We supply home-therapy aids to stroke patients and rehabilitation clinics. We need a powered training glove for the right hand, size M, that closes and opens a weak hand over and over, with its control unit.

1. We expect to sell 60,000 a year. This is a cheap product, and cost weighs heavily.
2. It must fit a hand whose finger joints lie about 45 mm and then 30 mm apart. On the little finger they are 30 and 30 mm apart, and the thumb's two joints are 30 mm apart. Take each digit as 50 g, centred 45 mm from its base joint.
3. From the open hand it must reach a loose fist: at least 50° at the knuckles, 80° at the middle joints and 40° at the end joints, and 40° and 50° at the thumb. Closing may take 6 s.
4. The closed hand must hold a 50 g training ball.
5. The glove may weigh 200 g, and everything together 500 g.
6. What need not be on the hand may stand on the table, at least 1 m away. It must fit within 130 x 105 x 50 mm, with its connections undone.
7. A therapist must be able to leave out any one digit, by hand.
8. Switching off or losing power must release the hand, and the force must stay limited if the controls fail.
9. The palm and some finger skin stay bare, so that the wearer feels what she grips.
10. One charge must last an hour of exercise. It charges from our standard lead: USB, 5 V, 2 A, with a 5.5 x 2.1 mm barrel plug.
11. It is used indoors with damp hands, and wiped clean. No electrical parts may be on the hand. The exercise level must be readable at arm's length, and the keys must have no gaps.
12. A snagged connection may pull with 20 N without breaking anything.
13. It should last a year at an hour a day.

**Design reasoning**

**What a limp hand asks for**

A 50 g digit centred 45 mm from its joint needs 0.05 x 9.81 x 0.045 = 0.022 N m to lift. Its share of the glove, some 15 g, adds about 0.007 N m. That must still be there at the end of the fist, where an actuator is weakest. A 50 g ball weighs 0.49 N. Pinched between thumb and fingers at a friction of 0.3, it needs 0.49 / (2 x 0.3) = 0.8 N. A year at an hour a day, with 5 s each way, is about 130,000 cycles.

**Air on the back of the hand, not cables**

Cables from motors on the table are the obvious rival. A cable only pulls, so five digits need ten, and the closing ones run along the palm side, which must stay bare. I put one air bellows on the back of each digit instead. Pressure lengthens it and curls the digit; vacuum shortens it and opens the hand. The wearer's own joints are the hinges, so the glove has no pivots to align.

Separate air cells over each joint would need 14 cells and as many connections. One bellows per digit needs five.

**A bellows that lengthens, a strip that holds it back**

A bellows alone would only grow longer. Under it runs a cloth strip from the hand to the fingertip, which takes the push as tension. The bellows' axis lies 10.5 mm above the strip, and half the 2 mm of cloth makes the lever 11.5 mm.

The strip is 1.5 mm faced neoprene, which is comfortable but soft. A 0.5 mm polyester warp knit is sewn beneath it, wales along the digit, bought so that 1 N draws the pair out by 1%. At 9.6 N the 119 mm index strip grows by 11 mm, and the cap's mouth starts 34.5 mm behind the end joint. Cloth three times softer would grow by 34 mm and bring the mouth to that joint.

Joints 30 and 45 mm apart share a pitch of 15 mm, so I repeat three folds and a plain neck every 15 mm. Every joint then lies under the middle of a group of folds. A collar holds each neck to the strip, so the bellows cannot bow away under its own thrust.

**Push left at the end of a fist**

The folds are 17 mm across and the necks 9 mm, with a mean wall of 0.4 mm. The effective area is about 120 mm², so 80 kPa gives 120 x 0.08 = 9.6 N. I estimate that a fold drawn out by s mm takes back 0.8 s + 0.13 s³ N.

The index finger turns through 235° in all: 11.5 x 4.1 rad = 47 mm over 25 folds. With the strip's stretch that is 2.2 mm a fold, which leaves 6.4 N, or 0.073 N m. Where a base joint leans across the digit, part of this is lost. Against the 0.029 N m needed, the joints keep:

- thumb: 0.081 N m at the base, 0.087 at the end
- index and middle: 0.071 at the knuckle, 0.073 beyond
- ring: about 0.06 throughout
- little: 0.034 at the knuckle, 0.050 beyond

The little finger has only 19 folds for its 247°, and the greatest lean, so it sets the limit. For opening, 55 kPa of vacuum pulls with 6.6 N.

**Blown bellows and snapped collars**

Each bellows is one blow moulding, shut at the tip in the mould. The material is a polyolefin elastomer of about 88 Shore A, listed as LDPE, its stiffer relative. The group next to the hand is moulded curved by 20 to 33°, as it lies in the open hand, so a vented glove tends to open. The 8.2 mm neck is stretched over two 9.3 mm barbs on the inlet plug and seals by its own tension. A root bracket closes round it and takes the thrust.

A glove holds 29 collar seats and 34 covers. One shape of each serves every digit, so both are injection-moulded in PP. Seats stand on 1 mm soles and are tacked to the cloth like buttons.

Flat cloth is die-cut. The finger caps are neoprene stretched over a heated block, which leaves no seam in the pocket. Each has an opening on the gripping side, except the thumb's.

**One hose and five hand valves**

Solenoids could choose the digits from the table, but that takes five hoses and five 16 g valves. I run one silicone hose, 6.5 x 4 mm and 1.2 m long, to a manifold on the back of the wrist. Five branches leave it, each through a bought three-way plug valve with a 22 mm lever. Shut, it closes the branch and opens its bellows to the room through a hole in its side. A two-way valve would keep a bent digit's air until someone turned it back. The hubs stand more than a lever's length apart, and the lever shows the state.

The manifold's chamber is two ABS halves, ultrasonically welded. At 100 kPa about 41 x 7 mm of inside area pushes them apart with 29 N. Jaws in the manifold's shell squeeze the hose behind its barb.

The tightest bore on the way to the glove is 1.6 mm, in the table unit's air socket. At 2.5 L/min air passes it at 21 m/s, which costs well under 1 kPa.

**Pressure and vacuum from one pump**

A second pump for vacuum would add 62 g. Its check valves would let the glove's pressure out, so it would still need a solenoid valve. One 370 diaphragm pump does both, with two three-way valves that swap its inlet and outlet between glove and room. From vacuum, a fist takes an estimated 130 mL of free air, about 5 s as the pump's flow falls with pressure.

A third valve is held shut in use and falls open without power. A relief valve opens at 100 kPa, where a bellows pushes with 12 N. The pump itself gives no more than 120 kPa, so the push stays under 14.4 N whatever the controller does. The power key switches the supply of pump and valves through a chip of its own.

Damp fingers may fail on that touch key, so a latching push switch breaks the same supply. It hangs under the board's left edge, without leads, and a red rubber cap glued over a hole in the tub's wall pushes it. One squeezes the unit end to end, since it could slide from a mere push. Pressed again, the switch closes, and the controller waits for a key.

**A table unit 44 mm high**

The tallest stack sets the height. The two-cell pack ends at 32.7 mm; then come 1.9 mm for the clamp, 1.6 mm of board, 6.3 mm of touch spring and a 1.5 mm lens. Pump and pack lie side by side with the valves between, and one moulded clamp holds all three down. Springs carry the touch keys to an unbroken polycarbonate lens, and a digit about 30 mm high shines through it. Tub, carrier and clamp are moulded ABS.

Leads end in plugs. They and the sensor's tube are long enough to connect while the lid stands on the tub's front edge.

**Order of assembly and service**

1. Sew panel, gusset and straps to the wrap.
2. Tack the seats to each flat strip, close it with its cap, and sew its tail and root mount to the wrap.
3. Plug each bellows, lay it in its seats and snap on the covers.
4. Fit the manifold, branches and hand valves.
5. Glue the stop cap to the tub. Fill the tub, clamp it, plug in the lid and screw it from below. The feet go over the screws.

A bellows is changed by unsnapping its covers. Opening the unit means peeling off the feet.

**Check against the brief**

1. Volume: the processes suit it. Cost: not costed. Parts, moulds and sewing time must be priced before release.
2. Fit: to be tested. Inside, the finger caps end 33 mm beyond the end joint, the little finger's 32 mm. For that, strip, lining and cap of the ring and little fingers run 29 mm past the last collar, against 14 mm on the other digits. With 14 mm there too, the two caps would end at 18 and 17 mm. That is short for a fingertip, and those end joints might sit behind the middle of their folds.
3. Motion: met by calculation. Middle and end joints reach 90° and 45°, the thumb 45° and 60°, and the knuckles about 70° past the palm. The little knuckle, at an estimated 55° and with the smallest margin of torque, is to be tested. Closing time: about 5 s, to be tested. Opening: 6.6 N on a lever of at least 11.5 mm gives 0.076 N m, and 0.052 at the leaning little knuckle, against 0.029: met by calculation.
4. Ball: in a full fist the thumb has (0.081 - 0.029) / 0.0665 = 0.78 N at its tip, against 0.8 N. A ball stops it sooner, at about 27° and 15°, where the base joint keeps 0.093 N m: (0.093 - 0.029) / 0.0665 = 0.96 N. Met by calculation, but the folds' stiffness and the friction are estimates. To be tested.
5. Mass: an estimated 440 g in all, and about 170 g for the glove. Both to be weighed.
6. Reach 1.2 m, met. Unit about 118 x 93 x 44 mm over its sockets, met.
7. One digit left out: met.
8. Release: met. Without power the third valve opens the hose to the room, and a digit that is shut off while bent empties through its own hand valve. The stop switch cuts off pump and valves, and so releases the hand as well. Force with failed controls: met, as the pump's 120 kPa x 120 mm² caps it at 14.4 N a bellows.
9. Bare skin: met on the fingers. Met only in part on the palm, where the wrap covers the heel of the hand and an 18 mm strap crosses. Both anchor the glove: will the buyer accept this much cover?
10. Running time: Closing takes 6.3 W and opening 3.9 W, so the 6.7 Wh of 900 mAh cells over a mean 5.1 W give 1.3 h. Met by calculation on new cells. With a fifth of their capacity gone after the year, they still give 0.9 x 7.4 x 0.8 / 5.1 = 1.04 h, where 800 mAh cells would give 0.93 h. That leaves only 4% for a guessed loss, so the hour is to be tested on cells charged 365 times. Charging from the standard lead: met, at no more than 1 A of its 2 A.
11. No electrics on the hand, lit digit, keys without gaps: met. Touch keys under damp fingers, and wiping the cloth clean: to be tested.
12. 20 N snag: to be tested at the manifold's seam and at both hose ends, and at the charging plug, which only the jack's contact spring holds.
13. Life: to be tested. The folds strain by an estimated 12%, the little finger's by 14%, and blown crests come out thinner than the mean. The root neck's wall must also be gauged on the first shots, because the seal depends on it. Kept stretched by 13%, the neck relaxes too, so aged necks must be tested for leaks.

The glove closes a limp hand. It is too weak for a strongly spastic one.

design.py (build123d, millimetres) builds the pieces and their assembly, and ends with product, the parts list, where each made piece names the folder of its shop programs. Its other words: bodies: what moves as one, the first standing still; joins: how the copies of a body hold; joints: a tree, each at 0 in the pose drawn; stops: copies that meet at the end of a range; cables: drawn only; order: each copy with the way it comes from, and how far; show: about six seconds of the product at work; stands: false if it is held, hung or bolted down; slings: cloth or cord fast to two bodies; yearly: how many are made in a year; spec: the ratings, loads, sizes and flows of such a product; drives: what moves each axis; tools: tool points with their payload. Part 1 of 3:

FILE: design.py
"""Pneumatic hand rehabilitation glove, right hand, size M, with its pump unit and hose."""

import math
from collections import defaultdict, namedtuple
from functools import cache
from itertools import count

from build123d import *


UP = (Align.CENTER, Align.CENTER, Align.MIN)
DOWN = (Align.CENTER, Align.CENTER, Align.MAX)
DRAFT, RIB_DRAFT = 1, 0.5

# ---------------------------------------------------------------- cloth
WRAP_T, CLOTH_T, TAPE_T = 2, 1.5, 0.5  # faced neoprene; binding and hook tape
BINDING_W, THREAD_D, ZIGZAG_W, ZIGZAG_IN = 4, 0.6, 2.4, 0.4
# The wrap lies on a rounded pyramid, the heel of the hand: z runs to the fingers, x to the thumb, y out of the back.
HAND = Pos(-240, -135, 256) * Rot(13, 0, 45)
HAND_APEX, HAND_HEIGHT, HAND_R = (-8, 12, -52), 80, 15
HAND_CORNERS = [(66, 8), (51, 20), (38, 25), (19, 28), (10, 25), (4, 13)]  # the back of the hand
PALM, SIDE, THUMB, INDEX, MIDDLE, RING, LITTLE, LAP, FLAP = range(9)  # the wrap's faces, as it is wound on
SIDE_TURN, SIDE_R, FLAP_TURN, FLAP_R = 62, 4, 30, 26
LAP_LIFT = WRAP_T + TAPE_T + 0.1
# Edges as (face, across, up from the cuff).
WRAP_EDGE = [(PALM, -8, 0), (PALM, 12, 0), (THUMB, -4, -2), (RING, 0, -8), (LITTLE, 0, -5.5), (LAP, -26, -3), (LAP, -9, -2), (LAP, 13, -1),
             (LAP, 26, 7), (LAP, 34, 18), (LAP, 35, 31), (LAP, 27, 41), (LAP, 9, 46), (LAP, -7, 51), (LAP, -25, 59), (LAP, -39, 69), (LAP, -53, 84),
             (LITTLE, 2, 91), (RING, 0, 90), (MIDDLE, 0, 90), (INDEX, 0, 87), (THUMB, -2, 83), (THUMB, -20, 83), (PALM, 34, 86), (PALM, 21, 84),
             (PALM, 11, 77), (PALM, -2, 68), (PALM, -16, 59)]
WRAP_RUNS = [(0, 16), (16, 23), (23, 27)]  # smooth runs of that edge, by their first and last point
BOUND = {"Cuff binding": (WRAP_RUNS[0], 0), "Thumb binding": (WRAP_RUNS[2], 0.25)}  # run, and the share of it where the tape starts
PANEL_LOW = [(THUMB, -2, 78), (INDEX, -12, 76), (INDEX, 4, 73.2), (MIDDLE, -9, 76.8), (MIDDLE, 4, 75.3), (RING, 0, 76.6), (RING, 8, 76.8), (LITTLE, -5, 72.3), (LITTLE, 5, 74.8), (LITTLE, 12, 77.5)]
PANEL_HIGH = [(THUMB, -2, 87), (INDEX, 0, 91), (MIDDLE, 0, 94), (RING, 0, 94), (LITTLE, 0, 93), (LITTLE, 11, 90)]
GUSSET_EDGE = [(PALM, 22, 78), (PALM, 28, 75), (THUMB, -23.5, 68.3), (THUMB, -6.8, 64.1), (THUMB, -2.2, 78), (THUMB, -2.2, 84), (PALM, 34, 87), (PALM, 23, 85)]
STRAP_TIP, STRAP_HEADING, STRAP_L, STRAP_TURN = (-32, 2), 15, 164, 30  # on the lap; the roll round the heel of the hand
WEB_AT, WEB_TILT, WEB_R, WEB_W = 106, (-30, -29), 9, 11  # the strap over the thumb's web, where it bunches
THUMB_STRAP_END, THUMB_STRAP_L, THUMB_STRAP_HEADING, THUMB_STRAP_LIFT = (1.8, 70), 47, -14, 2.3  # its sewn end; degrees by which its hook patch lifts it
TAPER_FROM, TAPER_TO = 88, 112  # the palm strap narrows toward the web
STRAP_W, THUMB_STRAP_W = 18, 14
PATCH_L, PATCH_W, PATCH_FROM_END, THUMB_PATCH_FROM_END = 23, 10, 24, 21  # at the stitch
PATCH_HEM = 2  # hook tape beyond the stitch
LABEL_AT, LABEL_D, LABEL_T = (-2, -6), 17, 0.3  # the size label, on the cuff by the thumb
FLAP_PATCH, FLAP_PATCH_L, FLAP_PATCH_W = (2, 25), 34, 20  # on the palm, under the lap

# ---------------------------------------------------------------- actuators
BELLOWS_D, NECK_D, SKIN, FOLD_R, CREST_R = 17, 9, 0.4, 0.5, 0.8  # the mean wall, and the radii at a fold's foot and crest
FOLD_PITCH, BAND, FLANK_LEAN = 3.2, 5.4, 6  # the plain neck between two groups of folds lies in a collar
GROUP_FOLDS, ROOT_FOLDS, ROOT_GROUP_L = 3, 4, 13.6
COLLAR_PITCH = GROUP_FOLDS * FOLD_PITCH + BAND
# A digit's bellows is one blow moulding, shut at the tip, that lies in its collars.
# bend: the degrees by which the open hand bends its root group back. That group is moulded as it lies and not straight
Bellows = namedtuple("Bellows", "collars bend")
BELLOWS = {"Thumb bellows": Bellows(5, 20), "Finger bellows long": Bellows(8, 20), "Finger bellows medium": Bellows(7, 32), "Finger bellows short": Bellows(6, 33)}
BEAD_D, GROOVE_W, GROOVE_PLAY = 12, 2.8, 0.2  # the shut end is a bead, which lies in a groove of the tip cap
# The open neck is stretched over two sealing barbs on the inlet plug's spigot, and is airtight by its own tension.
# The root bracket closes round it, and traps the plug between its flange and the large barb at its nose
SPIGOT_D, SPIGOT_BORE, SPIGOT_BARB_D, SPIGOT_BARB_X, SPIGOT_NOSE = 8.5, 5, 10.1, 3.5, (6.2, 3.6)
SEAL_D, SEAL_L, SEAL_XS, NECK_SQUEEZE = 9.3, 1.4, (-1.2, 1.2), 0.15
ROOT_BORE = SEAL_D + 2 * SKIN - NECK_SQUEEZE  # the root bracket's, round the neck as the sealing barbs stretch it
FLANGE_D, FLANGE_T, FLANGE_EDGE, FLANGE_PLAY = 11.3, 1.6, 0.3, 0.1
AXIS_H, ROOT_AXIS_H = 10.5, 12.5  # the bellows' axis above the strip, and above the wrap at the root
COLLAR_W, COLLAR_BORE, COVER_D, WAIST_LOW, WAIST_HIGH = 5.6, NECK_D - 0.1, 17.4, 8, 5.4  # a seat widens between these depths under the axis
FOOT_W, FOOT_WALL, FOOT_SILL = 10, 1.8, 0.5
LUG_W, LUG_DEPTH, HOOK, HOOK_L, HOOK_PLAY, CATCH_PLAY = 15.1, 3.4, 0.5, 1.5, 0.05, 0.15  # the cover's hooks snap under the seat's lugs
GATE_POCKET_W, GATE_POCKET = 2.3, 0.7  # in a collar's cover, over what is left of the seat's gate
FLANGE_X = COLLAR_W / 2 + FLANGE_PLAY
# The root bracket is square and open at the sides: a tray with a saddle for the neck, and a flat cover; the tube runs in between their rear walls
BRACKET_L, BRACKET_WALL, BRACKET_R, REAR_WALL, TUBE_GAP = 20.5, 1.6, 1.2, 2.4, 7.4
TRAY_W, TRAY_H, COVER_TOP, COVER_SKIRT = LUG_W - 2 * HOOK, 7, 9.5, 3.5
COVER_CORE_AT, COVER_CORE_D = (5.3, 5.9), 3.2
BRACKET_BACK = COLLAR_W / 2 - BRACKET_L
TIP_L, TIP_R = 10.6, 2
# Every mount stands on a thin sole, and is tacked on like a button through holes that lie clear of its lugs
SOLE_T, SOLE_RIM, SOLE_R, SOLE_W, SOLE_L, TACK_D = 1, 2.7, 2.5, 21, 7.6, 1.2
TACKS = [(x, y) for x in (-1.8, 1.8) for y in (-8.7, 8.7)]
ROOT_TACKS = [(x, side * y) for x, y in ((-13, 1.3), (-13, 3.9), (4, 1.3), (4, 3.9)) for side in (-1, 1)]
STRIP_W, STRIP_BASE, STRIP_FULL, THUMB_W, LINING_T = 28, 21, 20, 35, 0.5  # a strip has its full width 20 past the first collar
TAIL_FROM, TAIL_W, TAIL_R, TAIL_ROWS = 6, 17, 8, 1.5  # a strip is one cut piece, from the fingertip to the root bracket; its tail curves down onto the hand and is sewn there
# The little finger's strip has a wing, which curves round the edge of the hand from the cap down onto the wrap
WING_SLANT, WING_TURN, WING_R = 7, 80, 3
WING_EDGE = [(-3, 4.6), (-14, 5.4), (-28, 8.2), (-39, 9.4), (-44.5, 8.2), (-46.5, 4.6)]  # from the cap's mouth, and down from the strip's back
CAP_CONTOURS = (0, 14, 28, 42, 55, 66, 75, 82, 86)  # degrees up the section
CAP_MARGIN, STITCH_IN, STITCH_PITCH, STITCH_L, STITCH_W = 2, 1.5, 3, 2.2, 0.4  # the flat edge outside a cap's wall, and its seam
SIDE_STITCHES, THUMB_SIDE_STITCHES = 11, 6
OPENING_W, OPENING_L = 10, 5.5
NOTCH_AT, NOTCH_L, NOTCH_RISE, NOTCH_R = (12.5, 13), 12, 32, 1.2  # the little cap's mouth gapes, and its opening notches both sides

# opening: its straight edge from the mouth; slope and lean: the run of the round and of the straight fall to the tip
Cap = namedtuple("Cap", "length width height fullness opening slope lean", defaults=(0.55, 0.7))
CAPS = {"Index cap": Cap(71, STRIP_W, 14, 2.8, 14), "Middle cap": Cap(72, STRIP_W, 14, 2.8, 18), "Ring cap": Cap(74, STRIP_W, 14, 2.8, 17),
        "Little cap": Cap(71, STRIP_W, 18.5, 2.4, None, 0.25, 1.5), "Thumb cap": Cap(55, THUMB_W, 15, 2.3, None)}
NOSE = 36.5  # cloth beyond the last joint
# root: across and up on its face; heading: turn on that face; sway: the side to which the first folds bend back;
# joints: the collars before each of the wearer's joints; base: the strip's width at the knuckle; roll: the strip's turn about the bellows;
# skew: the lean of the wearer's base joint, about the digit and about the strip's normal, by which the fingers close side by side.
# A base joint's range starts with the 20 to 33 degrees by which vacuum bends the finger back.
Digit = namedtuple("Digit", "face root heading sway bellows joints base cap ranges roll skew")
FINGERS = ["index", "middle", "ring", "little"]
DIGITS = {
    "thumb": Digit(THUMB, (-16, 60), -14, -50, "Thumb bellows", (1, 3), 26, "Thumb cap", (45, 60), 0, (12, -18)),
    "index": Digit(INDEX, (-2.5, 67), -13, -27, "Finger bellows long", (1, 4, 6), STRIP_BASE, "Index cap", (100, 90, 45), 0, (4, -15)),
    "middle": Digit(MIDDLE, (-2, 70), -8, 12, "Finger bellows long", (1, 4, 6), STRIP_BASE, "Middle cap", (100, 90, 45), 0, (14, 0)),
    "ring": Digit(RING, (-2, 70.5), 3, 11, "Finger bellows medium", (1, 4, 6), STRIP_BASE, "Ring cap", (112, 90, 45), 0, (0, 19)),
    "little": Digit(LITTLE, (5, 68), 15, -24, "Finger bellows short", (1, 3, 5), STRIP_BASE, "Little cap", (112, 90, 45), -12, (-31, 37)),
}

# Strip and lining are the tension member. The lining is a firm warp knit, cut with its wales along the digit: 1 N draws the two out by 1%.
# On a finger that resists and stays straight, the index strip grows by 11 mm (cap 71 long) and the little finger's by 10 (cap 71), so the caps keep the end joints.
# A fist lengthens the way over the knuckles by 26 mm: the strip gives 7, the fingertip goes 13 further into the cap's nose, and the wrap rides 6 with the skin.
STRIP_STRETCH = 0.01
# A bellows pushes with 9.6 N at 0.8 bar. A fold that is drawn out by s mm takes 0.8 s + 0.13 s^3 N of that.
# In a fist a fold opens by 2.2 mm and the elastomer is strained by 12%, pressure included; the little finger's by 2.8 mm and 14%.
WORK_BAR, RELIEF_BAR, PUSH_AREA, FOLD_RATE, FOLD_STIFFENING = 0.8, 1, 120, 0.8, 0.13
# From vacuum, a fist takes 130 mL of free air at 0.8 bar; the pump, whose flow falls to nothing at 1.2 bar, takes 5 seconds for that.
# The pressure sensor ends each stroke, and the relief valve opens at 1 bar.
STROKE_SECONDS = 5
GRASP = (0.6, 0.25, 0.3)  # the share of each joint's range, from the base on, that closes the hand on a training ball

# ---------------------------------------------------------------- air line on the glove
BRANCH, HOSE, INNER_TUBE = (6, 3), (6.5, 4), (5, 2.5)  # outside and bore of stock silicone tube; they kink under R6.3, R10 and R5.2
BARB_D, BARB_L, AIR_D = 4.1, 5.5, 2.4
BARB_RISE, HOSE_BARB_RISE = 0.2, 0.4  # of the crest above the stem
INLET_BACK, INLET_NECK_D = 6, 6  # the inlet plug's shoulder for its tube
TAP_D, TAP_STEM_D, TAP_LOW, TAP_HIGH, TAP_HEAD_H, LEVER_L = 9.5, 6, 6, 4.5, 4.5, 22
# Each hand valve's distance along its branch, and its lean on it: the hubs stand more than a lever's length apart
TAPS = {"thumb": (22, -58), "index": (28.5, -60), "middle": (22, -14), "ring": (13, 5), "little": (14, 10)}
BRANCH_R, BRANCH_LEAD, LOOP_R, LOOP_TURN = 9, 3.5, 20, (-44, -46, -14)
MANIFOLD_AT, MANIFOLD_TURN = (2, -2), 8
MANIFOLD_H, MANIFOLD_WALL, MANIFOLD_R, PLINTH_H = 15, 1.6, 5, 3
BORDER_IN, BORDER_W, BORDER_H, SHELL_EDGE_R = 2.4, 1, 0.4, 2
MANIFOLD_REAR, MANIFOLD_WAIST, MANIFOLD_FRONT, MANIFOLD_NOSE = (25, -21), (30, -3), (24, 17.5), 21
PORT_Z, FRONT_PORTS, REAR_PORT = MANIFOLD_H / 2, (-19.5, -6.5, 6.5, 19.5), 18
MANIFOLD_SCREWS = [(-23.6, -6), (23.6, -6)]
SADDLE_W, SADDLE_L, SADDLE_WALL, SADDLE_R, SADDLE_CROWN = 28, 17, 1.3, 24.5, 2.5  # the manifold's table; its sole curves round the wrist
SADDLE, SADDLE_SCREWS, SADDLE_PILOT, SADDLE_BORE_L = Pos(-1, 11.5) * Rot(0, 0, -MANIFOLD_TURN), [(-11, 2.5), (11, 2.5)], 1, 5  # in the manifold's frame
SCREW_SEAT, SMALL_HEAD_D, SMALL_CLEAR_D, SMALL_PILOT_D, SMALL_BOSS_D = 2.2, 4.2, 2.5, 1.7, 4.4  # for 2.2 tapping screws
CHAMBER_L, CHAMBER_H, CHAMBER_DEPTH, CHAMBER_WALL, CHAMBER_R, CHAMBER_Y = 46, MANIFOLD_H - 2 * MANIFOLD_WALL - 0.2, 5, 2.3, 3, 3
CHAMBER_FRONT, CHAMBER_REAR = CHAMBER_Y + CHAMBER_DEPTH, CHAMBER_Y - CHAMBER_DEPTH
NOZZLE_D, NOZZLE_L, NOZZLE_BORE, STEP_W, STEP_H = 4.4, 7, 2, 1, 1
# The distributor's ultrasonic weld: a ridge all round the tongue meets the recess first, and melts down by the collapse before the rims close.
# The melt stays in the film under the tongue and in the trap beside it.
DIRECTOR_W, DIRECTOR_H, DIRECTOR_ANGLE, COLLAPSE, STEP_PLAY, TRAP_ANGLE = 0.6, 0.4, 60, 0.3, 0.05, 3
PORT_PLAY, HOSE_PINCH, BOSS_PILOT = 0.1, 0.3, 0.6  # the shell's wall steadies the hose, and a recess locates the cover's bosses
JAW_Y, JAW_W, JAW_T, JAW_BORE = CHAMBER_REAR - 1.3, 8.4, 1.6, 5.8  # a jaw in each half squeezes the hose's wall by a third, behind its barb

# ---------------------------------------------------------------- pump unit
CASE_L, CASE_W, CASE_H, CASE_R, CASE_DRAFT, CASE_EDGE_R, WALL = 110, 93, 44, 30, 4, 5, 2
FOOT_D, FOOT_T, BOTTOM = 10, 2, 1.2  # feet
FLOOR = BOTTOM + WALL
RIM_T, LENS_T, CARRIER_T, TOP_PLAY = 1.3, 1.5, 1.8, 0.15
GATE_RELIEF = 0.6  # the carrier's rear edge stands back from the tub, for what is left of its gate
LEDGE = CASE_H - LENS_T - CARRIER_T
TOWERS, TOWER_D, TOWER_TOP = [(x, y) for x in (-36.5, 36.5) for y in (-27, 27)], 8.2, 33
RIB_T, VENT_L, VENT_W, VENTS = 1.3, 12, 2, [(x, 24) for x in (-17, -12.5, -8, -3.5)]
SCREW_HEAD_D, PILOT_D, CLEAR_D, BOSS_D = 4.9, 2.1, 2.9, 5.4  # for 2.6 tapping screws
BOARD_L, BOARD_W, BOARD_T, BOARD_TOP, BOARD_NOTCH, BOARD_R = 93, 66, 1.6, 36.2, (30, 21.5), 1.5
BOARD_Z = BOARD_TOP - BOARD_T
BOARD_SCREWS = [(x, y) for x in (-43, 43) for y in (-16, 16)]
KEYS, KEY_D, KEY_WIRE, KEY_FREE, KEY_LEG, KEY_HOLE = [(-18, -18), (0, -26), (18, -18)], 8, 0.4, 9, 2.5, 0.7
KEY_FITTED = CASE_H - LENS_T - BOARD_TOP
FIGURE_AT, FIGURE_W, FIGURE_H, SEGMENT_L, SEGMENT_W = (0, 12), 16, 28, 9, 2.8
SEGMENTS = [(FIGURE_AT[0] + x * FIGURE_W / 2, FIGURE_AT[1] + y * FIGURE_H / 4, 90 * abs(x))
            for x, y in ((0, 2), (1, 1), (1, -1), (0, -2), (-1, -1), (-1, 1), (0, 0))]  # a to g
MARKS, MARK_D, BAFFLE_T, BAFFLE_LOW = [(-21, 21), (-21, -1), (12.5, 18)], 3.4, 1, BOARD_TOP + 0.2
PUMP_Y, PUMP_Z, HEAD_X, HEAD_D, HEAD_L, MOTOR_D, MOTOR_L = 26, 18, -23, 27, 21, 24.4, 31  # 370 motor
MOTOR_END, PUMP_TAGS = HEAD_X + HEAD_L + MOTOR_L, 8
PUMP_PORTS, PUMP_PORT_Y, PUMP_PORT_Z = (-10, -19), 13, 24  # outlet, inlet
SLEEVE_X, SLEEVE_L, SLEEVE_D, SLEEVE_T = 2, 26, 27.4, 1.8  # stretched over the motor
AIR_Z, SMALL_BARB_D, SMALL_BARB_L, SMALL_AIR_D, ARM = 14, 3.6, 5.5, 2, 8.5
INNER_R, OVERPASS_Z = 6, 33.8
RELIEF_AT, RELIEF_D, RELIEF_L = 15.5, 7, 8
CROSS_X, TEE_X, VALVE_X, VALVE_YS = -28, -10, 12, (0, -19)
SENSOR_TEE = Pos(CROSS_X, -18, AIR_Z) * Rot(0, -20, 180)  # the relief valve is on its upper arm
VENT_Y, VENT_VALVE_L, VENT_VALVE_W, VENT_VALVE_H = 15.5, 15, 7.5, 10
VALVE_L, VALVE_W, VALVE_H, VALVE_HEAD_L, VALVE_HEAD_D = 20, 13, 15, 7, 10
VALVE_TOP, VENT_SEAT = AIR_Z + VALVE_H / 2, AIR_Z - VENT_VALVE_H / 2
# Ribs that stand edgewise stop pump and valves at both ends in a fall. The pump's are tied to the towers, and stand clear of it as it runs.
PUMP_PLAY, HEAD_STOP_YS, MOTOR_STOP_Y, MOTOR_STOP_TOP = 0.5, (-1.5, 3), 4.5, 21  # the motor's stands beside its tags, away from the leads
VALVE_PLAY, VALVE_STOP_L, VALVE_STOP_TOP = 0.3, 5, 8.7
PACK_X, PACK_Y, PACK_L, PACK_W, PACK_H = 3, -34, 54, 14.8, 29.5  # two 14500 cells
# A bulkhead on two gussets stands before both cells at each end of the pack, and a foam pad takes up its play. A fall's 86 N stress them to 25 MPa.
BULKHEAD_W, BULKHEAD_TOP, BRACE_YS, BRACE_L, BRACE_TOP_L = 10, 21, (-2.8, 2.8), 4.6, 1
PAD_T, PAD_FITTED, PAD_H = 2, 1.4, 15
CLAMP_X, CLAMP_W, CLAMP_T, CLAMP_OVER, CLAMP_BITE = 22, 15, 1.5, 4.5, 0.4
CLAMP_WEB_T, CLAMP_WEB_TOP, CLAMP_R = 1, 30, 0.8
CLAMP_SCREWS = [(CLAMP_X + x, sum(VALVE_YS) / 2) for x in (-4.4, 4.4)]
SENSOR_AT, SENSOR_T, SENSOR_NOZZLE_D = (-29, -17), 3.5, 3.1
SENSOR_LOOP = (-40, 19, 6.5, 20.5)  # the sensor's tube and all leads are long enough to plug in while the lid stands on the tub's front edge
SOCKET_Z, JACK_Z, JACK_D, JACK_L = 13, 24, 8, 13  # 5.5 x 2.1 panel jack, M8 x 1
BARREL_D, BARREL_L, GRIP_D, GRIP_L, RELIEF_RIBS = 5.5, 9.5, 9, 17, 5
# The stop switch hangs under the board's left edge. Its rubber cap is glued over a hole in the wall; the stem ends just short of the plunger, so the lid can drop in
STOP_X, STOP_L, STOP_W, STOP_H, PLUNGER_D, PLUNGER_L = -46, 10, 8, 8, 3.5, 5
STOP_CAP_D, STOP_CAP_H, STOP_SKIN, STOP_STEM_D, STOP_STEM_L = 14, 4, 0.8, 4, 2.5
# The air socket is a bulkhead nipple. The hose is pushed over its barb up to the wall, and pulled off to part glove and pump unit.
SOCKET_D, SOCKET_L, SOCKET_FLATS, SOCKET_FLANGE = 7, 8.3, 6, (8.5, 1)  # the flats key it in the wall
HOSE_BARB_D, HOSE_BARB_L, SOCKET_BORES = 5, 8, (1.7, 1.6, 2.2)  # the bore at the inner tip, the waist and the outer tip
CLIP_GROOVE_D, CLIP_D, CLIP_T, CLIP_PLAY, CLIP_MOUTH = 5, 10, 1.5, 0.1, 4.5
# JST PH plugs under the board: place, poles
PLUGS = {"pump": ((36.5, 16.5), 2), "jack": ((36.5, 8), 2), "fill": ((36.5, -7.5), 2), "suction": ((36.5, -16), 2), "vent": ((-26.5, -8), 2),
         "pack": ((-27.5, -26.5), 4)}
PH_PITCH, PH_SOCKET_H, PH_MATED_H = 2, 6, 8

# ---------------------------------------------------------------- hose and lead on the table
HOSE_HANGS = [(-287, -112, 176), (-290, -88, 133), (-296, -60, 89), (-311, -28, 48), (-337, -4, 17)]
# The hose is 1.2 m long
HOSE_LIES = [(-368, 42), (-425, 80), (-472, 20), (-465, -80), (-405, -128), (-354, -135), (-326, -153), (-292, -190), (-268, -203), (-243, -181), (-209, -152), (-174, -145),
             (-146, -160), (-122, -180), (-118, -148), (-131, -84), (-139, -10)]
HOSE_LEAD, HOSE_R, HOSE_TUG = 46, 400, 20  # the tug, in newtons, is that of a snagged hose
LEAD_POINTS = [(125, 0, 23), (141, -22, 19), (146, -66, 1.5), (166, -94, 1.5), (234, -93, 1.5)]
LEAD_D, WIRE_D, WIRE_R = 3, 1, 3.4
SLACK_OUT, SLACK_BACK, SLACK_Y, SLACK_LOW, SLACK_STEP = 48, 41, 23, 6, 1.2  # each lead's slack lies in a hairpin at the right end, at a level of its own


# ================================================================ shared shapes
def point(place, x=0, y=0, z=0):
    return (place * Pos(x, y, z)).position


def way(place, x=0, y=0, z=0):
    return (point(place, x, y, z) - place.position).normalized()


def turned(outline):
    """Revolves an outline of (x, radius) about X, without adding it to the part being built."""
    with BuildSketch(mode=Mode.PRIVATE) as section:
        Polygon(*outline, align=None)
    return revolve(section.sketch, Axis.X, mode=Mode.PRIVATE)


def barb(start, length, d, rise=BARB_RISE):
    """Outline of a hose barb from its shoulder at start to its tip; a negative length points to -x."""
    return [(start, d / 2 - rise), (start + 0.5 * length, d / 2 - rise), (start + 0.5 * length, d / 2), (start + length, d / 2 - 2 * rise)]


def barbed(start, length, d, rise=BARB_RISE):
    """A solid barb along +x, with its stem from the origin."""
    return turned([(0, 0), (0, d / 2 - rise), *barb(start, length, d, rise)[1:], (start + length, 0)])


Fold = namedtuple("Fold", "line angle radius length before")


class Drape:
    """Flat cloth laid on a row of planes and rolled over each edge between them, or into it where the radius is negative. The first plane is the flat."""

    def __init__(self, planes, radii, thick):
        self.planes, self.thick, self.base = planes, thick, planes[0].location
        self.folds, self.flats = [], [Location()]
        for plane, radius in zip(planes[1:], radii):
            seen = Plane((self.base * self.flats[-1]).inverse() * plane.location)
            angle = math.copysign(math.acos(seen.z_dir.Z), radius)
            across = Vector(seen.z_dir.X, seen.z_dir.Y, 0) / math.sin(angle)
            start = seen.z_dir.dot(seen.origin) / math.sin(angle) - radius * math.tan(angle / 2)
            line = Plane(across * start, across, (0, 0, 1)).location
            self.folds.append(Fold(line, math.degrees(angle), radius, angle * (radius + thick / 2), self.flats[-1]))
            self.flats.append(self.rolled(self.folds[-1], 1))

    @staticmethod
    def rolled(fold, share):
        """Where the flat lies once that share of the fold is made."""
        roll = Pos(0, 0, -fold.radius) * Rot(0, share * fold.angle, 0) * Pos(-share * fold.length, 0, fold.radius)
        return fold.before * fold.line * roll * fold.line.inverse()

    def flat(self, face, across, up):
        """The place in the flat of a point on one of the planes."""
        spot = point((self.base * self.flats[face]).inverse() * self.planes[face].location, across, up)
        return Vector(spot.X, spot.Y)

    def laid(self, spot):
        """Where a point of the flat lies on the draped cloth."""
        for fold in self.folds:
            past = point(fold.line.inverse(), spot.X, spot.Y).X
            if past < fold.length:
                return self.rolled(fold, max(past, 0) / fold.length) * Pos(spot.X, spot.Y)
        return self.flats[-1] * Pos(spot.X, spot.Y)

    def solid(self, pattern, lift=0, thick=None):
        """The pattern as draped: flats are extruded, folds lofted through their sections."""
        thick, parts, rest = thick or self.thick, [], pattern

        def lay(place, faces):
            parts.extend(place * Pos(0, 0, lift) * Solid.extrude(f, (0, 0, thick)) for f in faces)

        for fold in self.folds:
            before = fold.line * Pos(-500, 0) * Face.make_rect(1000, 1000)
            inside = fold.line * Pos(fold.length / 2, 0) * Face.make_rect(fold.length, 1000)
            lay(fold.before, common(rest, before))
            for zone in common(rest, inside):
                zone = fold.line.inverse() * zone
                box, sections = zone.bounding_box(), []
                count = 4 + int(box.size.X / 0.8)
                for k in range(count + 1):
                    x = box.min.X + box.size.X * k / count
                    probe = Axis((min(max(x, box.min.X + 1e-5), box.max.X - 1e-5), 0, 0), (0, 1, 0))
                    ys = [v.Y for e in zone.edges() for v in e.find_intersection_points(probe, 1e-7)]
                    low, high = min(ys), max(*ys, min(ys) + 0.3)
                    corners = [(x, low, lift), (x, high, lift), (x, high, lift + thick), (x, low, lift + thick)]
                    sections.append(self.rolled(fold, x / fold.length) * fold.line * Wire.make_polygon(corners))
                parts.append(Solid.make_loft(sections))
            rest = Sketch(common(rest, fold.line * Pos(fold.length + 500, 0) * Face.make_rect(1000, 1000)))
        lay(self.flats[-1], rest.faces())
        return parts[0].fuse(*parts[1:], tol=1e-3) if self.folds and parts[1:] else parts[0]


def common(shape, window):
    return [part for face in shape.faces() if (shared := face.intersect(window)) for part in shared.faces()]


# ================================================================ the glove's layout
def hand_edge(corner):
    """An edge of the pyramid, from the cuff upward."""
    apex = Vector(HAND_APEX)
    along = Vector(*HAND_CORNERS[corner], HAND_HEIGHT) - apex
    return Axis(apex - along * (apex.Z / along.Z), along)


def hand_face(corner):
    """The wrap's inside between that edge and the one before it: x across, y up, z outward."""
    a, b = hand_edge(corner - 1), hand_edge(corner)
    middle, normal = (a.position + b.position) / 2, b.direction.cross(a.direction).normalized()
    return Plane(middle + normal * HAND_R, (middle - Vector(HAND_APEX)).cross(normal), normal)


def swung(plane, edge, angle):
    """A plane rolled round an edge of the hand."""
    pivot = Plane(edge.position, z_dir=edge.direction).location
    return Plane(pivot * Rot(0, 0, angle) * pivot.inverse() * plane.location)


def wrap_drape():
    palm, *back = [hand_face(k) for k in range(len(HAND_CORNERS))]
    lap, thumb_edge = palm.offset(LAP_LIFT), hand_edge(0)
    flap_edge = Axis(thumb_edge.position + palm.z_dir * (HAND_R + LAP_LIFT - FLAP_R), thumb_edge.direction)
    planes = [palm, swung(palm, thumb_edge, SIDE_TURN), *back, lap, swung(lap, flap_edge, FLAP_TURN)]
    return Drape(planes, [HAND_R - 3, SIDE_R, *[HAND_R] * 4, HAND_R + LAP_LIFT / 2, FLAP_R], WRAP_T)


WRAP = wrap_drape()


def outside(face, lift=0):
    """The wrap's outer surface on that face, in the hand's frame."""
    return WRAP.planes[face].offset(WRAP_T + lift)


def heel(turn, lift):
    """A plane that touches the roll round the heel of the hand, that many degrees before the lap."""
    fold = WRAP.folds[LITTLE]
    share = 1 - turn / fold.angle
    return Plane(WRAP.base * WRAP.rolled(fold, share) * fold.line * Pos(share * fold.length, 0, WRAP_T + lift))


def root_place(digit):
    """Under the root mount, on the wrap: x along the bellows, z outward."""
    return HAND * outside(digit.face).location * Pos(*digit.root) * Rot(0, 0, 90 + digit.heading)


def knuckle_turn(kind, share):
    """The root group's arc, up to that share of it, from the middle of the root neck."""
    angle = BELLOWS[kind].bend
    radius = ROOT_GROUP_L / math.radians(angle)
    return Pos(BAND / 2, 0, radius) * Rot(0, -share * angle, 0) * Pos(0, 0, -radius)


def root_neck(kind):
    """The middle of a bellows' root neck, seen from its first collar."""
    return (knuckle_turn(kind, 1) * Pos(BAND / 2, 0)).inverse()


def bellows_place(digit):
    return root_place(digit) * Pos(0, 0, ROOT_AXIS_H) * Rot(digit.sway, 0, 0) * root_neck(digit.bellows).inverse()


def digit_place(digit):
    """Under the first collar, on the back of the strip: x to the tip, z outward."""
    return bellows_place(digit) * Rot(digit.roll - digit.sway, 0, 0) * Pos(0, 0, -AXIS_H)


def run(kind):
    """From a bellows' first collar to its last."""
    return (BELLOWS[kind].collars - 1) * COLLAR_PITCH


def joint_xs(digit):
    """Each joint lies under the middle of a group of folds."""
    return [(collars - 0.5) * COLLAR_PITCH for collars in digit.joints]


MANIFOLD = HAND * outside(RING).location * Pos(*MANIFOLD_AT, PLINTH_H) * Rot(0, 0, MANIFOLD_TURN)

PANEL = Drape([outside(face) for face in range(THUMB, LAP)], [fold.radius + WRAP_T for fold in WRAP.folds[THUMB:LITTLE]], CLOTH_T)
GUSSET = Drape([outside(face) for face in range(INDEX)], [fold.radius + WRAP_T for fold in WRAP.folds[:THUMB]], CLOTH_T)


def strap_drape():
    """From the heel of the hand across the palm, over the thumb's web and down onto the back panel."""
    lap = outside(LAP, TAPE_T)
    web = lap.location * Pos(*STRAP_TIP) * Rot(0, 0, -STRAP_HEADING) * Pos(0, WEB_AT) * Rot(WEB_TILT[0] - 90, WEB_TILT[1], 0)
    radii = [WRAP.folds[LITTLE].radius + WRAP_T + TAPE_T, WEB_R, WEB_R]
    return Drape([heel(STRAP_TURN, TAPE_T), lap, Plane(web), outside(THUMB, CLOTH_T)], radii, CLOTH_T)


STRAP = strap_drape()
# The palm strap's line in its flat: the origin at the free tip, x toward the sewn end.
STRAP_LINE = Pos(STRAP.flat(1, *STRAP_TIP)) * Plane((0, 0, 0), STRAP.flat(1, math.tan(math.radians(STRAP_HEADING)), 1) - STRAP.flat(1, 0, 0), (0, 0, 1)).location
THUMB_STRAP = outside(THUMB).location * Pos(*THUMB_STRAP_END) * Rot(0, 0, 90 + THUMB_STRAP_HEADING) * Rot(0, THUMB_STRAP_LIFT, 0) * Pos(-THUMB_STRAP_L, 0)


def branch_route(name):
    """A digit's air line: the tube's corners up to the hand valve, the valve's place, and the corners on to the inlet plug."""
    inlet = root_place(DIGITS[name]) * Pos(-INLET_BACK, 0, ROOT_AXIS_H)
    last, (distance, lean) = point(inlet, -BARB_L - BRANCH_LEAD), TAPS[name]
    if name == "thumb":
        before = [*(point(MANIFOLD, -REAR_PORT, y, PORT_Z) for y in (CHAMBER_REAR, LOOP_TURN[1])), point(MANIFOLD, *LOOP_TURN)]
        centre, after = last + (before[-1] - last).normalized() * distance, [last, inlet.position]
    else:
        x = FRONT_PORTS[FINGERS.index(name)]
        before = [point(MANIFOLD, x, y, PORT_Z) for y in (CHAMBER_FRONT, MANIFOLD_NOSE + 2)]
        centre, after = before[-1] + (last - before[-1]).normalized() * distance, [last, inlet.position]
    along, up = (last - centre).normalized(), way(MANIFOLD * Rot(0, lean, 0), z=1)
    tap = Plane(centre, along, up - along * up.dot(along)).location
    return [*before, point(tap, -TAP_D / 2)], tap, [point(tap, TAP_D / 2), *after]


ROUTES = {name: branch_route(name) for name in DIGITS}


# ================================================================ cloth
def wrap_curve(first, last):
    return Edge.make_spline([WRAP.flat(*p) for p in WRAP_EDGE[first:last + 1]])


@cache
def wrap_pattern():
    with BuildSketch() as pattern:
        with BuildLine():
            for first, last in WRAP_RUNS:
                add(wrap_curve(first, last))
            Line(WRAP.flat(*WRAP_EDGE[-1]), WRAP.flat(*WRAP_EDGE[0]))
        make_face()
    return pattern.sketch


@cache
def make_wrap():
    cloth = WRAP.solid(wrap_pattern())
    with BuildPart() as wrap:
        add(cloth)
    return wrap.part


def binding_pattern(name):
    run, start = BOUND[name]
    edge, shares = wrap_curve(*run), [start + (1 - start) * k / 40 for k in range(41)]
    inward = 1 if wrap_pattern().face().is_inside(edge @ 0.5 + (edge % 0.5).rotate(Axis.Z, 90)) else -1
    rim, inner = ([edge @ s + (edge % s).rotate(Axis.Z, 90 * inward) * d for s in shares] for d in (0, BINDING_W))
    with BuildSketch() as tape:
        with BuildLine():
            Spline(rim)
            Spline(inner)
            Line(rim[0], inner[0])
            Line(rim[-1], inner[-1])
        make_face()
    return tape.sketch


def make_binding(name):
    tape = WRAP.solid(binding_pattern(name), WRAP_T, TAPE_T)
    with BuildPart() as binding:
        add(tape)
    return binding.part


@cache
def panel_pattern():
    low, high = ([PANEL.flat(face - THUMB, across, up) for face, across, up in edge] for edge in (PANEL_LOW, PANEL_HIGH))
    with BuildSketch() as pattern:
        with BuildLine():
            Spline(low)
            Spline(high)
            Line(low[0], high[0])
            Line(low[-1], high[-1])
        make_face()
    return pattern.sketch


def make_back_panel():
    cloth = PANEL.solid(panel_pattern())
    with BuildPart() as panel:
        add(cloth)
    return panel.part


@cache
def gusset_pattern():
    with BuildSketch() as pattern:
        Polygon(*(GUSSET.flat(*p) for p in GUSSET_EDGE), align=None)
    return pattern.sketch


def make_thumb_gusset():
    cloth = GUSSET.solid(gusset_pattern())
    with BuildPart() as gusset:
        add(cloth)
    return gusset.part


@cache
def strap_pattern():
    half, narrow = STRAP_W / 2, WEB_W - STRAP_W / 2
    with BuildSketch() as pattern:
        with BuildLine():
            Polyline((half, -half), (STRAP_L, -half), (STRAP_L, narrow), (TAPER_TO, narrow), (TAPER_FROM, half), (half, half))
            ThreePointArc((half, half), (0, 0), (half, -half))
        make_face()
    return STRAP_LINE * pattern.sketch


def make_palm_strap():
    cloth = STRAP.solid(strap_pattern())
    with BuildPart() as strap:
        add(cloth)
    return strap.part


@cache
def thumb_strap_pattern():
    half = THUMB_STRAP_W / 2
    with BuildSketch() as pattern:
        with BuildLine():
            Polyline((half, -half), (THUMB_STRAP_L, -half), (THUMB_STRAP_L, half), (half, half))
            ThreePointArc((half, half), (0, 0), (half, -half))
        make_face()
    return pattern.sketch


def make_thumb_strap():
    with BuildPart() as strap:
        extrude(thumb_strap_pattern(), CLOTH_T, dir=(0, 0, 1))
    return strap.part


def make_wrap_hook_patch():
    with BuildPart() as patch:
        Box(FLAP_PATCH_L, FLAP_PATCH_W, TAPE_T, align=DOWN)
    return patch.part


def make_hook_patch():
    with BuildPart() as patch:
        Box(PATCH_L + 2 * PATCH_HEM, PATCH_W + 2 * PATCH_HEM, TAPE_T, align=DOWN)
    return patch.part


def make_box_stitch():
    with BuildPart() as stitch:
        with BuildSketch():
            Rectangle(PATCH_L, PATCH_W)
            Rectangle(PATCH_L - 2 * THREAD_D, PATCH_W - 2 * THREAD_D, mode=Mode.SUBTRACT)
        extrude(amount=THREAD_D / 2)
    return stitch.part


def palm_patch_pattern(inset=0):
    """The box stitch's outline in the palm strap's flat; it rolls round the heel of the hand with the strap."""
    with BuildSketch() as pattern:
        with Locations((PATCH_FROM_END, 0)):
            Rectangle(PATCH_L - 2 * inset, PATCH_W - 2 * inset)
    return STRAP_LINE * pattern.sketch


def make_palm_hook_patch():
    tape = STRAP.solid(palm_patch_pattern(-PATCH_HEM), -TAPE_T, TAPE_T)
    with BuildPart() as patch:
        add(tape)
    return patch.part


def make_palm_box_stitch():
    outer, inner = STRAP.solid(palm_patch_pattern(), CLOTH_T, THREAD_D / 2), STRAP.solid(palm_patch_pattern(THREAD_D), CLOTH_T / 2, CLOTH_T)
    with BuildPart() as stitch:
        add(outer)
        add(inner, mode=Mode.SUBTRACT)
    return stitch.part


def tongue(end, width, *corners):
    """A digit's outline, x toward its round tip at end. corners: those of its other end, from +y to -y."""
    half = width / 2
    with BuildSketch() as pattern:
        with BuildLine():
            Polyline((end - half, half), *corners, (end - half, -half))
            ThreePointArc((end - half, -half), (end, 0), (end - half, half))
        make_face()
    return pattern.sketch


def cap_mouth(digit):
    return joint_xs(digit)[-1] + NOSE - CAPS[digit.cap].length


def wing_line():
    """Where the little finger's wing begins to curve, in the digit's frame: from the corner of the cap's mouth."""
    return Pos(cap_mouth(DIGITS["little"]), -STRIP_W / 2) * Rot(0, 0, -WING_SLANT)


@cache
def strip_drape(name):
    """From the wing, if there is one, along the digit, then flat on the back panel (the thumb's on the gusset); z points to the skin."""
    digit, outer = DIGITS[name], WING_R + CLOTH_T
    places, radii = [digit_place(digit), root_place(digit) * Pos(0, 0, 2 * CLOTH_T)], [TAIL_R]
    if name == "little":
        places.insert(0, places[0] * wing_line() * Pos(0, -outer * math.tan(math.radians(WING_TURN / 2))) * Rot(WING_TURN, 0, 0))
        radii.insert(0, -outer)
    return Drape([Plane(place * Rot(180, 0, 0)) for place in places], radii, CLOTH_T)


def back_pattern(name, tail):
    """From the fingertip to the two corners of the tail, in the digit's frame."""
    digit = DIGITS[name]
    half = CAPS[digit.cap].width / 2
    side = [(0, -digit.base / 2), (STRIP_FULL, -half)]
    if name == "little":
        side = [point(wing_line(), x) for x in (WING_EDGE[-1][0], 0)]
    return tongue(joint_xs(digit)[-1] + NOSE, 2 * half, (STRIP_FULL, half), (0, digit.base / 2), *tail, *side)


def strip_pattern(name):
    """The blank, in the flat of its drape."""
    drape = strip_drape(name)
    laid = (drape.base * drape.flats[-2]).inverse() * digit_place(DIGITS[name])
    tail = [point(laid.inverse(), *drape.flat(-1, TAIL_FROM, y)) for y in (-TAIL_W / 2, TAIL_W / 2)]
    edges = (laid * back_pattern(name, tail)).edges()
    with BuildSketch() as pattern:
        with BuildLine():
            if name == "little":
                mouth, end = (point(laid * wing_line(), x) for x in (0, WING_EDGE[-1][0]))
                edges = edges.sort_by_distance((mouth + end) / 2)[1:]
                Line(mouth, WING_EDGE[0])
                Spline(WING_EDGE)
                Line(WING_EDGE[-1], end)
            add(edges)
        make_face()
    return pattern.sketch


def lining_pattern(name):
    """The lining ends where the strip comes down on the hand."""
    digit = DIGITS[name]
    seen = (root_place(digit) * Pos(0, 0, CLOTH_T)).inverse() * digit_place(digit) * Pos(0, 0, -CLOTH_T - LINING_T)
    return back_pattern(name, [(-point(seen, 0, y).Z / way(seen, x=1).Z, y) for y in (TAIL_W / 2, -TAIL_W / 2 + (name == "little"))])


def back_strip(name):
    draped = strip_drape(name).solid(strip_pattern(name))
    with BuildPart() as cloth:
        add(draped)
    return cloth.part


def lining(name):
    with BuildPart() as cloth:
        extrude(lining_pattern(name), LINING_T, dir=(0, 0, -1))
    return cloth.part


def make_thumb_back_strip():
    return back_strip("thumb")


def make_finger_back_strip_index():
    return back_strip("index")


def make_finger_back_strip_middle():
    return back_strip("middle")


def make_finger_back_strip_ring():
    return back_strip("ring")


def make_finger_back_strip_little():
    return back_strip("little")


def make_thumb_back_lining():
    return lining("thumb")


def make_finger_back_lining_index():
    return lining("index")


def make_finger_back_lining_middle():
    return lining("middle")


def make_finger_back_lining_ring():
    return lining("ring")


def make_finger_back_lining_little():
    return lining("little")


def cap_outline(cap, inset=0, past=0):
    half = cap.width / 2 - inset
    return tongue(cap.length - inset, 2 * half, (-past, half), (-past, -half))


def cap_body(cap, inset, past=0):
    """The pocket for a digit, lofted through its contours: mouth at x = 0, rim on z = 0."""
    half, height, tip = cap.width / 2 - CAP_MARGIN - inset, cap.height - inset, cap.length - CAP_MARGIN - inset * max(cap.lean, 1)
    contours = []
    for angle in map(math.radians, CAP_CONTOURS):
        z = height * math.sin(angle)
        w = half * (1 - math.sin(angle) ** cap.fullness) ** (1 / cap.fullness)
        nose = tip - cap.slope * cap.length * (1 - math.cos(angle)) - cap.lean * z
        contours.append(Wire([Edge.make_line((-past, -w, z), (nose - w, -w, z)), Edge.make_three_point_arc((nose - w, -w, z), (nose, 0, z), (nose - w, w, z)),
                              Edge.make_line((nose - w, w, z), (-past, w, z)), Edge.make_line((-past, w, z), (-past, -w, z))]))
    return Solid.make_loft(contours)


def cap_opening(cap, z, grow=0):
    with BuildSketch() as moon:
        with Locations((cap.opening, 0)):
            Ellipse(OPENING_L + grow, OPENING_W / 2 + grow)
        split(bisect_by=Plane.YZ.offset(cap.opening - grow))
        fillet(moon.vertices().group_by(Axis.X)[0], 1.2 + grow)
    return Pos(0, 0, z) * moon.sketch


def finger_cap(cap):
    with BuildPart() as pocket:
        add(cap_body(cap, 0))
        extrude(cap_outline(cap), CLOTH_T, dir=(0, 0, 1))
        if cap.opening:  # the cloth turns up a little round the opening
            extrude(cap_opening(cap, cap.height, 1), -CLOTH_T)
            extrude(cap_opening(cap, cap.height + 1), -cap.height / 2, mode=Mode.SUBTRACT)
        add(cap_body(cap, CLOTH_T, past=1), mode=Mode.SUBTRACT)
    return pocket.part


def make_index_cap():
    return finger_cap(CAPS["Index cap"])


def make_middle_cap():
    return finger_cap(CAPS["Middle cap"])


def make_ring_cap():
    return finger_cap(CAPS["Ring cap"])


def cap_notch():
    """The little cap's opening from the side, as (x, z): square behind the band at the mouth, and rising toward the tip."""
    x, z = NOTCH_AT
    with BuildSketch() as notch:
        Polygon((x, z), (x + NOTCH_L, z + NOTCH_L * math.tan(math.radians(NOTCH_RISE))), (x + NOTCH_L, z + 2 * NOTCH_L), (x, z + 2 * NOTCH_L), align=None)
        fillet(notch.vertices().sort_by(Axis.Y)[0], NOTCH_R)
    return notch.sketch


def make_little_cap():
    with BuildPart() as pocket:
        add(finger_cap(CAPS["Little cap"]))
        extrude(Plane.XZ * cap_notch(), STRIP_W, both=True, mode=Mode.SUBTRACT)
    return pocket.part


def make_thumb_cap():
    return finger_cap(CAPS["Thumb cap"])

def stitch_row(seam, cloth):
    """A chain stitch along a line in the middle of its plies; the threads inside are one strand"""
    stitches = round(seam.length / STITCH_PITCH)
    shares = [(k + 0.5) / stitches for k in range(stitches)]
    strand = seam.trim(shares[0], shares[-1])
    with BuildPart() as thread:
        with BuildSketch(Plane(strand @ 0, z_dir=strand % 0)):
            Rectangle(THREAD_D / 3, THREAD_D / 3)
        sweep(path=strand)
        with BuildSketch():
            with Locations([Plane(seam @ share, seam % share, (0, 0, 1)).location for share in shares]):
                Rectangle(STITCH_L, STITCH_W)
        extrude(amount=(cloth + STITCH_W) / 2, both=True)
    return thread.part


def make_tip_stitch(name):
    """Through cap, lining and strip, from the last joint round the tip and back."""
    digit = DIGITS[name]
    cap = CAPS[digit.cap]._replace(length=NOSE)
    return stitch_row(Wire(cap_outline(cap, STITCH_IN).edges().sort_by(Axis.X)[1:]), 2 * CLOTH_T + LINING_T)


def make_side_stitch(stitches):
    """The same seam on from there to the cap's mouth."""
    return stitch_row(Edge.make_line((-stitches * STITCH_PITCH, 0), (0, 0)), 2 * CLOTH_T + LINING_T)


def make_edge_stitch(name):
    """Through strip and lining along one edge, from the knuckle to the cap."""
    digit = DIGITS[name]
    first, last, half = joint_xs(digit)[0], cap_mouth(digit), CAPS[digit.cap].width / 2
    xs = sorted({first, min(STRIP_FULL, last), last})
    return stitch_row(bent_path([Vector(x, half - STITCH_IN - (half - digit.base / 2) * max(1 - x / STRIP_FULL, 0)) for x in xs], STITCH_PITCH), CLOTH_T + LINING_T)


def make_wing_stitch():
    """Along the edge of the little finger's wing."""
    return stitch_row(Edge.make_spline([Vector(x, y - STITCH_IN) for x, y in WING_EDGE[1:-1]]), CLOTH_T)


def make_tail_stitch():
    """Across a strip's tail and back, through the panel and the wrap under it."""
    half = TAIL_W / 2 - STITCH_IN
    return stitch_row(bent_path([Vector(x, y) for x, y in ((0, -half), (0, half), (TAIL_ROWS, half), (TAIL_ROWS, -half))], THREAD_D), 2 * CLOTH_T + WRAP_T)


def make_tack_stitch(seats, further=0):
    """Holds that many seats on like buttons, and runs on from one to the next, and from the last into the tip's seam; the threads inside are one strand"""
    xs, cloth = [k * COLLAR_PITCH for k in range(seats)], CLOTH_T + LINING_T
    along, across = TACKS[-1]
    with BuildPart() as thread:
        with BuildSketch(Plane.XY.offset(-CLOTH_T / 2)):
            with Locations((xs[-1] / 2, 0)):
                for grow, mode in ((THREAD_D / 3, Mode.ADD), (-THREAD_D / 3, Mode.SUBTRACT)):
                    Rectangle(xs[-1] + 2 * along + grow, 2 * across + grow, mode=mode)
            with Locations((xs[-1] + along, 0)):
                Rectangle(NOSE - 1.5 * COLLAR_PITCH - STITCH_IN - along + further, THREAD_D / 3, align=(Align.MIN, Align.CENTER))
        extrude(amount=THREAD_D / 3)
        with Locations([(x + dx, y, -cloth) for x in xs for dx, y in TACKS]):
            Box(THREAD_D, THREAD_D, cloth + SOLE_T, align=UP)
        with Locations([(x, y, SOLE_T) for x in xs for y in (-across, across)]):
            Box(2 * along + THREAD_D, THREAD_D, STITCH_W, align=UP)
    return thread.part


def zigzag(drape, edge):
    """The seam that holds that edge of a draped panel on the wrap; only its top thread"""
    legs = 2 * round(edge.length / STITCH_PITCH)
    flat = [edge @ (k / legs) + (edge % (k / legs)).rotate(Axis.Z, 90) * (ZIGZAG_IN + k % 2 * ZIGZAG_W) for k in range(2, legs - 1)]
    spots = [point(drape.laid(spot), z=CLOTH_T) for spot in flat]
    with BuildPart() as thread:
        with Locations(spots):
            Box(THREAD_D, THREAD_D, THREAD_D)
        add([Solid.make_cylinder(STITCH_W / 2, (b - a).length - STITCH_W, Plane(a + (b - a).normalized() * STITCH_W / 2, z_dir=b - a)) for a, b in zip(spots, spots[1:])])
    return thread.part


def make_panel_stitch():
    return zigzag(PANEL, Edge.make_spline([PANEL.flat(face - THUMB, across, up) for face, across, up in PANEL_LOW]))


def make_gusset_stitch():
    return zigzag(GUSSET, Wire.make_polygon([GUSSET.flat(*p) for p in GUSSET_EDGE[:4]], close=False))


def make_size_label():
    with BuildPart() as label:
        Cylinder(LABEL_D / 2, LABEL_T, align=UP)
    return label.part


# ================================================================ actuators
def fold_arcs(inset, d=BELLOWS_D):
    """One fold as (x, radius), outside or at one wall's inset: its rising foot, crest and falling foot, each about its own x = 0."""
    low, high, foot, crest = NECK_D / 2 + FOLD_R, d / 2 - CREST_R, FOLD_R + inset, CREST_R - inset
    arcs = [(low, foot, (-90, -45, -FLANK_LEAN)), (high, crest, (180 - FLANK_LEAN, 90, FLANK_LEAN)), (low, foot, (180 + FLANK_LEAN, 225, 270))]
    return [Edge.make_three_point_arc(*(Vector(0, centre) + Vector(r, 0).rotate(Axis.Z, angle) for angle in angles)) for centre, r, angles in arcs]


def straight_body(kind, inset):
    """The groups of folds along the digit and the bead at their end as a solid, from the first collar at x = 0."""
    starts = [n * COLLAR_PITCH + BAND / 2 + k * FOLD_PITCH for n in range(BELLOWS[kind].collars - 1) for k in range(GROUP_FOLDS)]
    arcs = [Pos(x + k * FOLD_PITCH / 2, 0) * arc for x in starts for k, arc in enumerate(fold_arcs(inset))]
    arcs += [Pos(run(kind) + BAND / 2 + k * (FOLD_R + CREST_R), 0) * arc for k, arc in enumerate(fold_arcs(inset, BEAD_D)[:2])]
    rim = arcs[-1] @ 1
    with BuildPart() as body:
        with BuildSketch():
            with BuildLine():
                add(arcs)
                for before, after in zip(arcs, arcs[1:]):
                    if before @ 1 != after @ 0:
                        Line(before @ 1, after @ 0)
                Polyline(rim, (rim.X + rim.Y * math.tan(math.radians(FLANK_LEAN)), 0), (-BAND / 2, 0), (-BAND / 2, NECK_D / 2 - inset), arcs[0] @ 0)
            make_face()
        revolve(axis=Axis.X)
    return body.part.solid()


@cache
def bellows_body(kind, inset):
    """A bellows as a solid: root neck, root group, and from the origin the groups along the digit."""
    root = root_neck(kind)
    neck = turned([(-BAND / 2, 0), (-BAND / 2, NECK_D / 2 - inset), (BAND / 2, NECK_D / 2 - inset), (BAND / 2, 0)])
    arcs = [(root * knuckle_turn(kind, (n + k / 2) / ROOT_FOLDS), arc) for n in range(ROOT_FOLDS) for k, arc in enumerate(fold_arcs(inset))]
    rings = [place * Edge.make_circle((arc @ end).Y, Plane.YZ.offset((arc @ end).X)) for place, arc in arcs for end in (0, 1)]
    flanks = [Face.make_surface_from_curves(*rings[k:k + 2]) for n in range(ROOT_FOLDS) for k in (6 * n + 1, 6 * n + 3)]
    rounds = [place * Face.revolve(arc, 360, Axis.X) for place, arc in arcs]
    return Solid(Shell([*(root * face for face in neck.faces().sort_by(Axis.X)[:-1]), *rounds, *flanks, *straight_body(kind, inset).faces().sort_by(Axis.X)[1:]]))


def bellows(kind):
    outer, inner = bellows_body(kind, 0), bellows_body(kind, SKIN)
    with BuildPart() as tube:
        add(outer)
        add(inner, mode=Mode.SUBTRACT)
    return tube.part


def make_thumb_bellows():
    return bellows("Thumb bellows")


def make_finger_bellows_long():
    return bellows("Finger bellows long")


def make_finger_bellows_medium():
    return bellows("Finger bellows medium")


def make_finger_bellows_short():
    return bellows("Finger bellows short")


def inlet_bore():
    """The inlet plug's hollow as (x, radius), from the tube's end to the nose."""
    return [(-INLET_BACK - BARB_L, AIR_D / 2), (-FLANGE_X, AIR_D / 2 - 0.1), (-FLANGE_X, SPIGOT_BORE / 2 - 0.1), (SPIGOT_NOSE[0], SPIGOT_BORE / 2)]


def make_inlet_plug():
    """Joins the tube to the bellows' neck, nose toward +x; the origin is in the middle of the neck."""
    rim, back = FLANGE_D / 2, -FLANGE_X - FLANGE_T
    flange = [(back, INLET_NECK_D / 2), (back, rim - FLANGE_EDGE), (back + FLANGE_EDGE, rim), (-FLANGE_X, rim)]
    seals = [corner for x in SEAL_XS for corner in ((x, SPIGOT_D / 2), (x, SEAL_D / 2), (x + SEAL_L, SPIGOT_D / 2))]
    spigot = [(-FLANGE_X, SPIGOT_D / 2), *seals, (BAND / 2 + FOLD_R, SPIGOT_D / 2), (SPIGOT_BARB_X, SPIGOT_BARB_D / 2), SPIGOT_NOSE]
    with BuildPart() as plug:
        add(turned([*barb(-INLET_BACK, -BARB_L, BARB_D)[::-1], (-INLET_BACK, INLET_NECK_D / 2), *flange, *spigot, *inlet_bore()[::-1]]))
    return plug.part


def mirrored(right):
    """A closed outline from its right half."""
    return [*right, *((-y, z) for y, z in right[::-1])]


def drawn(section, back, front, parting=0):
    """A section (y, z), drafted along x from the mould's parting to both ends."""
    with BuildPart() as block:
        for end in {back, front} - {parting}:
            extrude(Plane.YZ.offset(parting) * section, abs(end - parting), dir=(math.copysign(1, end - parting), 0, 0), taper=RIB_DRAFT)
    return block.part


def sole(width, back, front, tacks, parting=0):
    """The thin sole under a mount, with the holes that it is sewn through."""
    with BuildSketch() as section:
        Rectangle(width, SOLE_T, align=(Align.CENTER, Align.MIN))
    with BuildPart() as plate:
        add(drawn(section.sketch, back, front, parting))
        with BuildSketch():
            with Locations(((back + front) / 2, 0)):
                RectangleRounded(front - back, width, SOLE_R)
            with Locations(tacks):
                Circle(TACK_D / 2, mode=Mode.SUBTRACT)
        extrude(amount=SOLE_T, mode=Mode.INTERSECT)
    return plate.part


def bead_groove():
    """In the tip cap, beyond its seat."""
    back, r = COLLAR_W / 2, BEAD_D / 2 + GROOVE_PLAY
    return Pos(0, 0, AXIS_H) * turned([(back, 0), (back, r), (back + GROOVE_W, r), (back + GROOVE_W, 0)])


def lug_side(height):
    """A saddle's right side as (y, z), from under its lug up to the bellows' axis."""
    return [(LUG_W / 2 - HOOK, height - LUG_DEPTH), (LUG_W / 2, height - LUG_DEPTH), (LUG_W / 2, height)]


def seat_section():
    """A saddle for the bellows' neck, with a lug on each side, on a hollow foot."""
    with BuildSketch() as section:
        Polygon(*mirrored([(FOOT_W / 2, 0), (FOOT_W / 2, AXIS_H - WAIST_LOW), (LUG_W / 2 - HOOK, AXIS_H - WAIST_HIGH), *lug_side(AXIS_H)]), align=None)
        with Locations((0, AXIS_H)):
            Circle(COLLAR_BORE / 2, mode=Mode.SUBTRACT)
        with Locations((0, SOLE_T + FOOT_SILL)):
            RectangleRounded(FOOT_W - 2 * FOOT_WALL, AXIS_H - BEAD_D / 2 - FOOT_WALL - SOLE_T - FOOT_SILL, FOOT_SILL, align=(Align.CENTER, Align.MIN), mode=Mode.SUBTRACT)
    return section.sketch


def make_collar_seat():
    with BuildPart() as collar:
        add([drawn(seat_section(), -COLLAR_W / 2, COLLAR_W / 2), sole(SOLE_W, -SOLE_L / 2, SOLE_L / 2, TACKS)])
    return collar.part


def cover_section(bore, square=False):
    """Arches over the neck and snaps under the seat's lugs; the origin is on the bellows' axis."""
    r, leg, catch = COVER_D / 2, LUG_W / 2 + HOOK_PLAY, -LUG_DEPTH - CATCH_PLAY
    hook = [(r, 0), (r, catch - HOOK_L), (leg + 0.2, catch - HOOK_L), (leg - HOOK, catch - 0.4), (leg - HOOK, catch), (leg, catch), (leg, 0), (bore / 2, 0)]
    with BuildSketch() as section:
        with BuildLine():
            if square:
                FilletPolyline((r, 0), (r, COVER_TOP), (-r, COVER_TOP), (-r, 0), radius=BRACKET_R)
            else:
                ThreePointArc((r, 0), (0, r), (-r, 0))
            Polyline([(-y, z) for y, z in hook])
            ThreePointArc((-bore / 2, 0), (0, bore / 2), (bore / 2, 0))
            Polyline(hook[::-1])
        make_face()
        if not square:
            with Locations(mirrored([(leg - GATE_POCKET_W / 2, 0)])):
                Rectangle(GATE_POCKET_W, 2 * GATE_POCKET, mode=Mode.SUBTRACT)
    return section.sketch


def make_collar_cover():
    with BuildPart() as cover:
        add(drawn(cover_section(COLLAR_BORE), -COLLAR_W / 2, COLLAR_W / 2))
    return cover.part
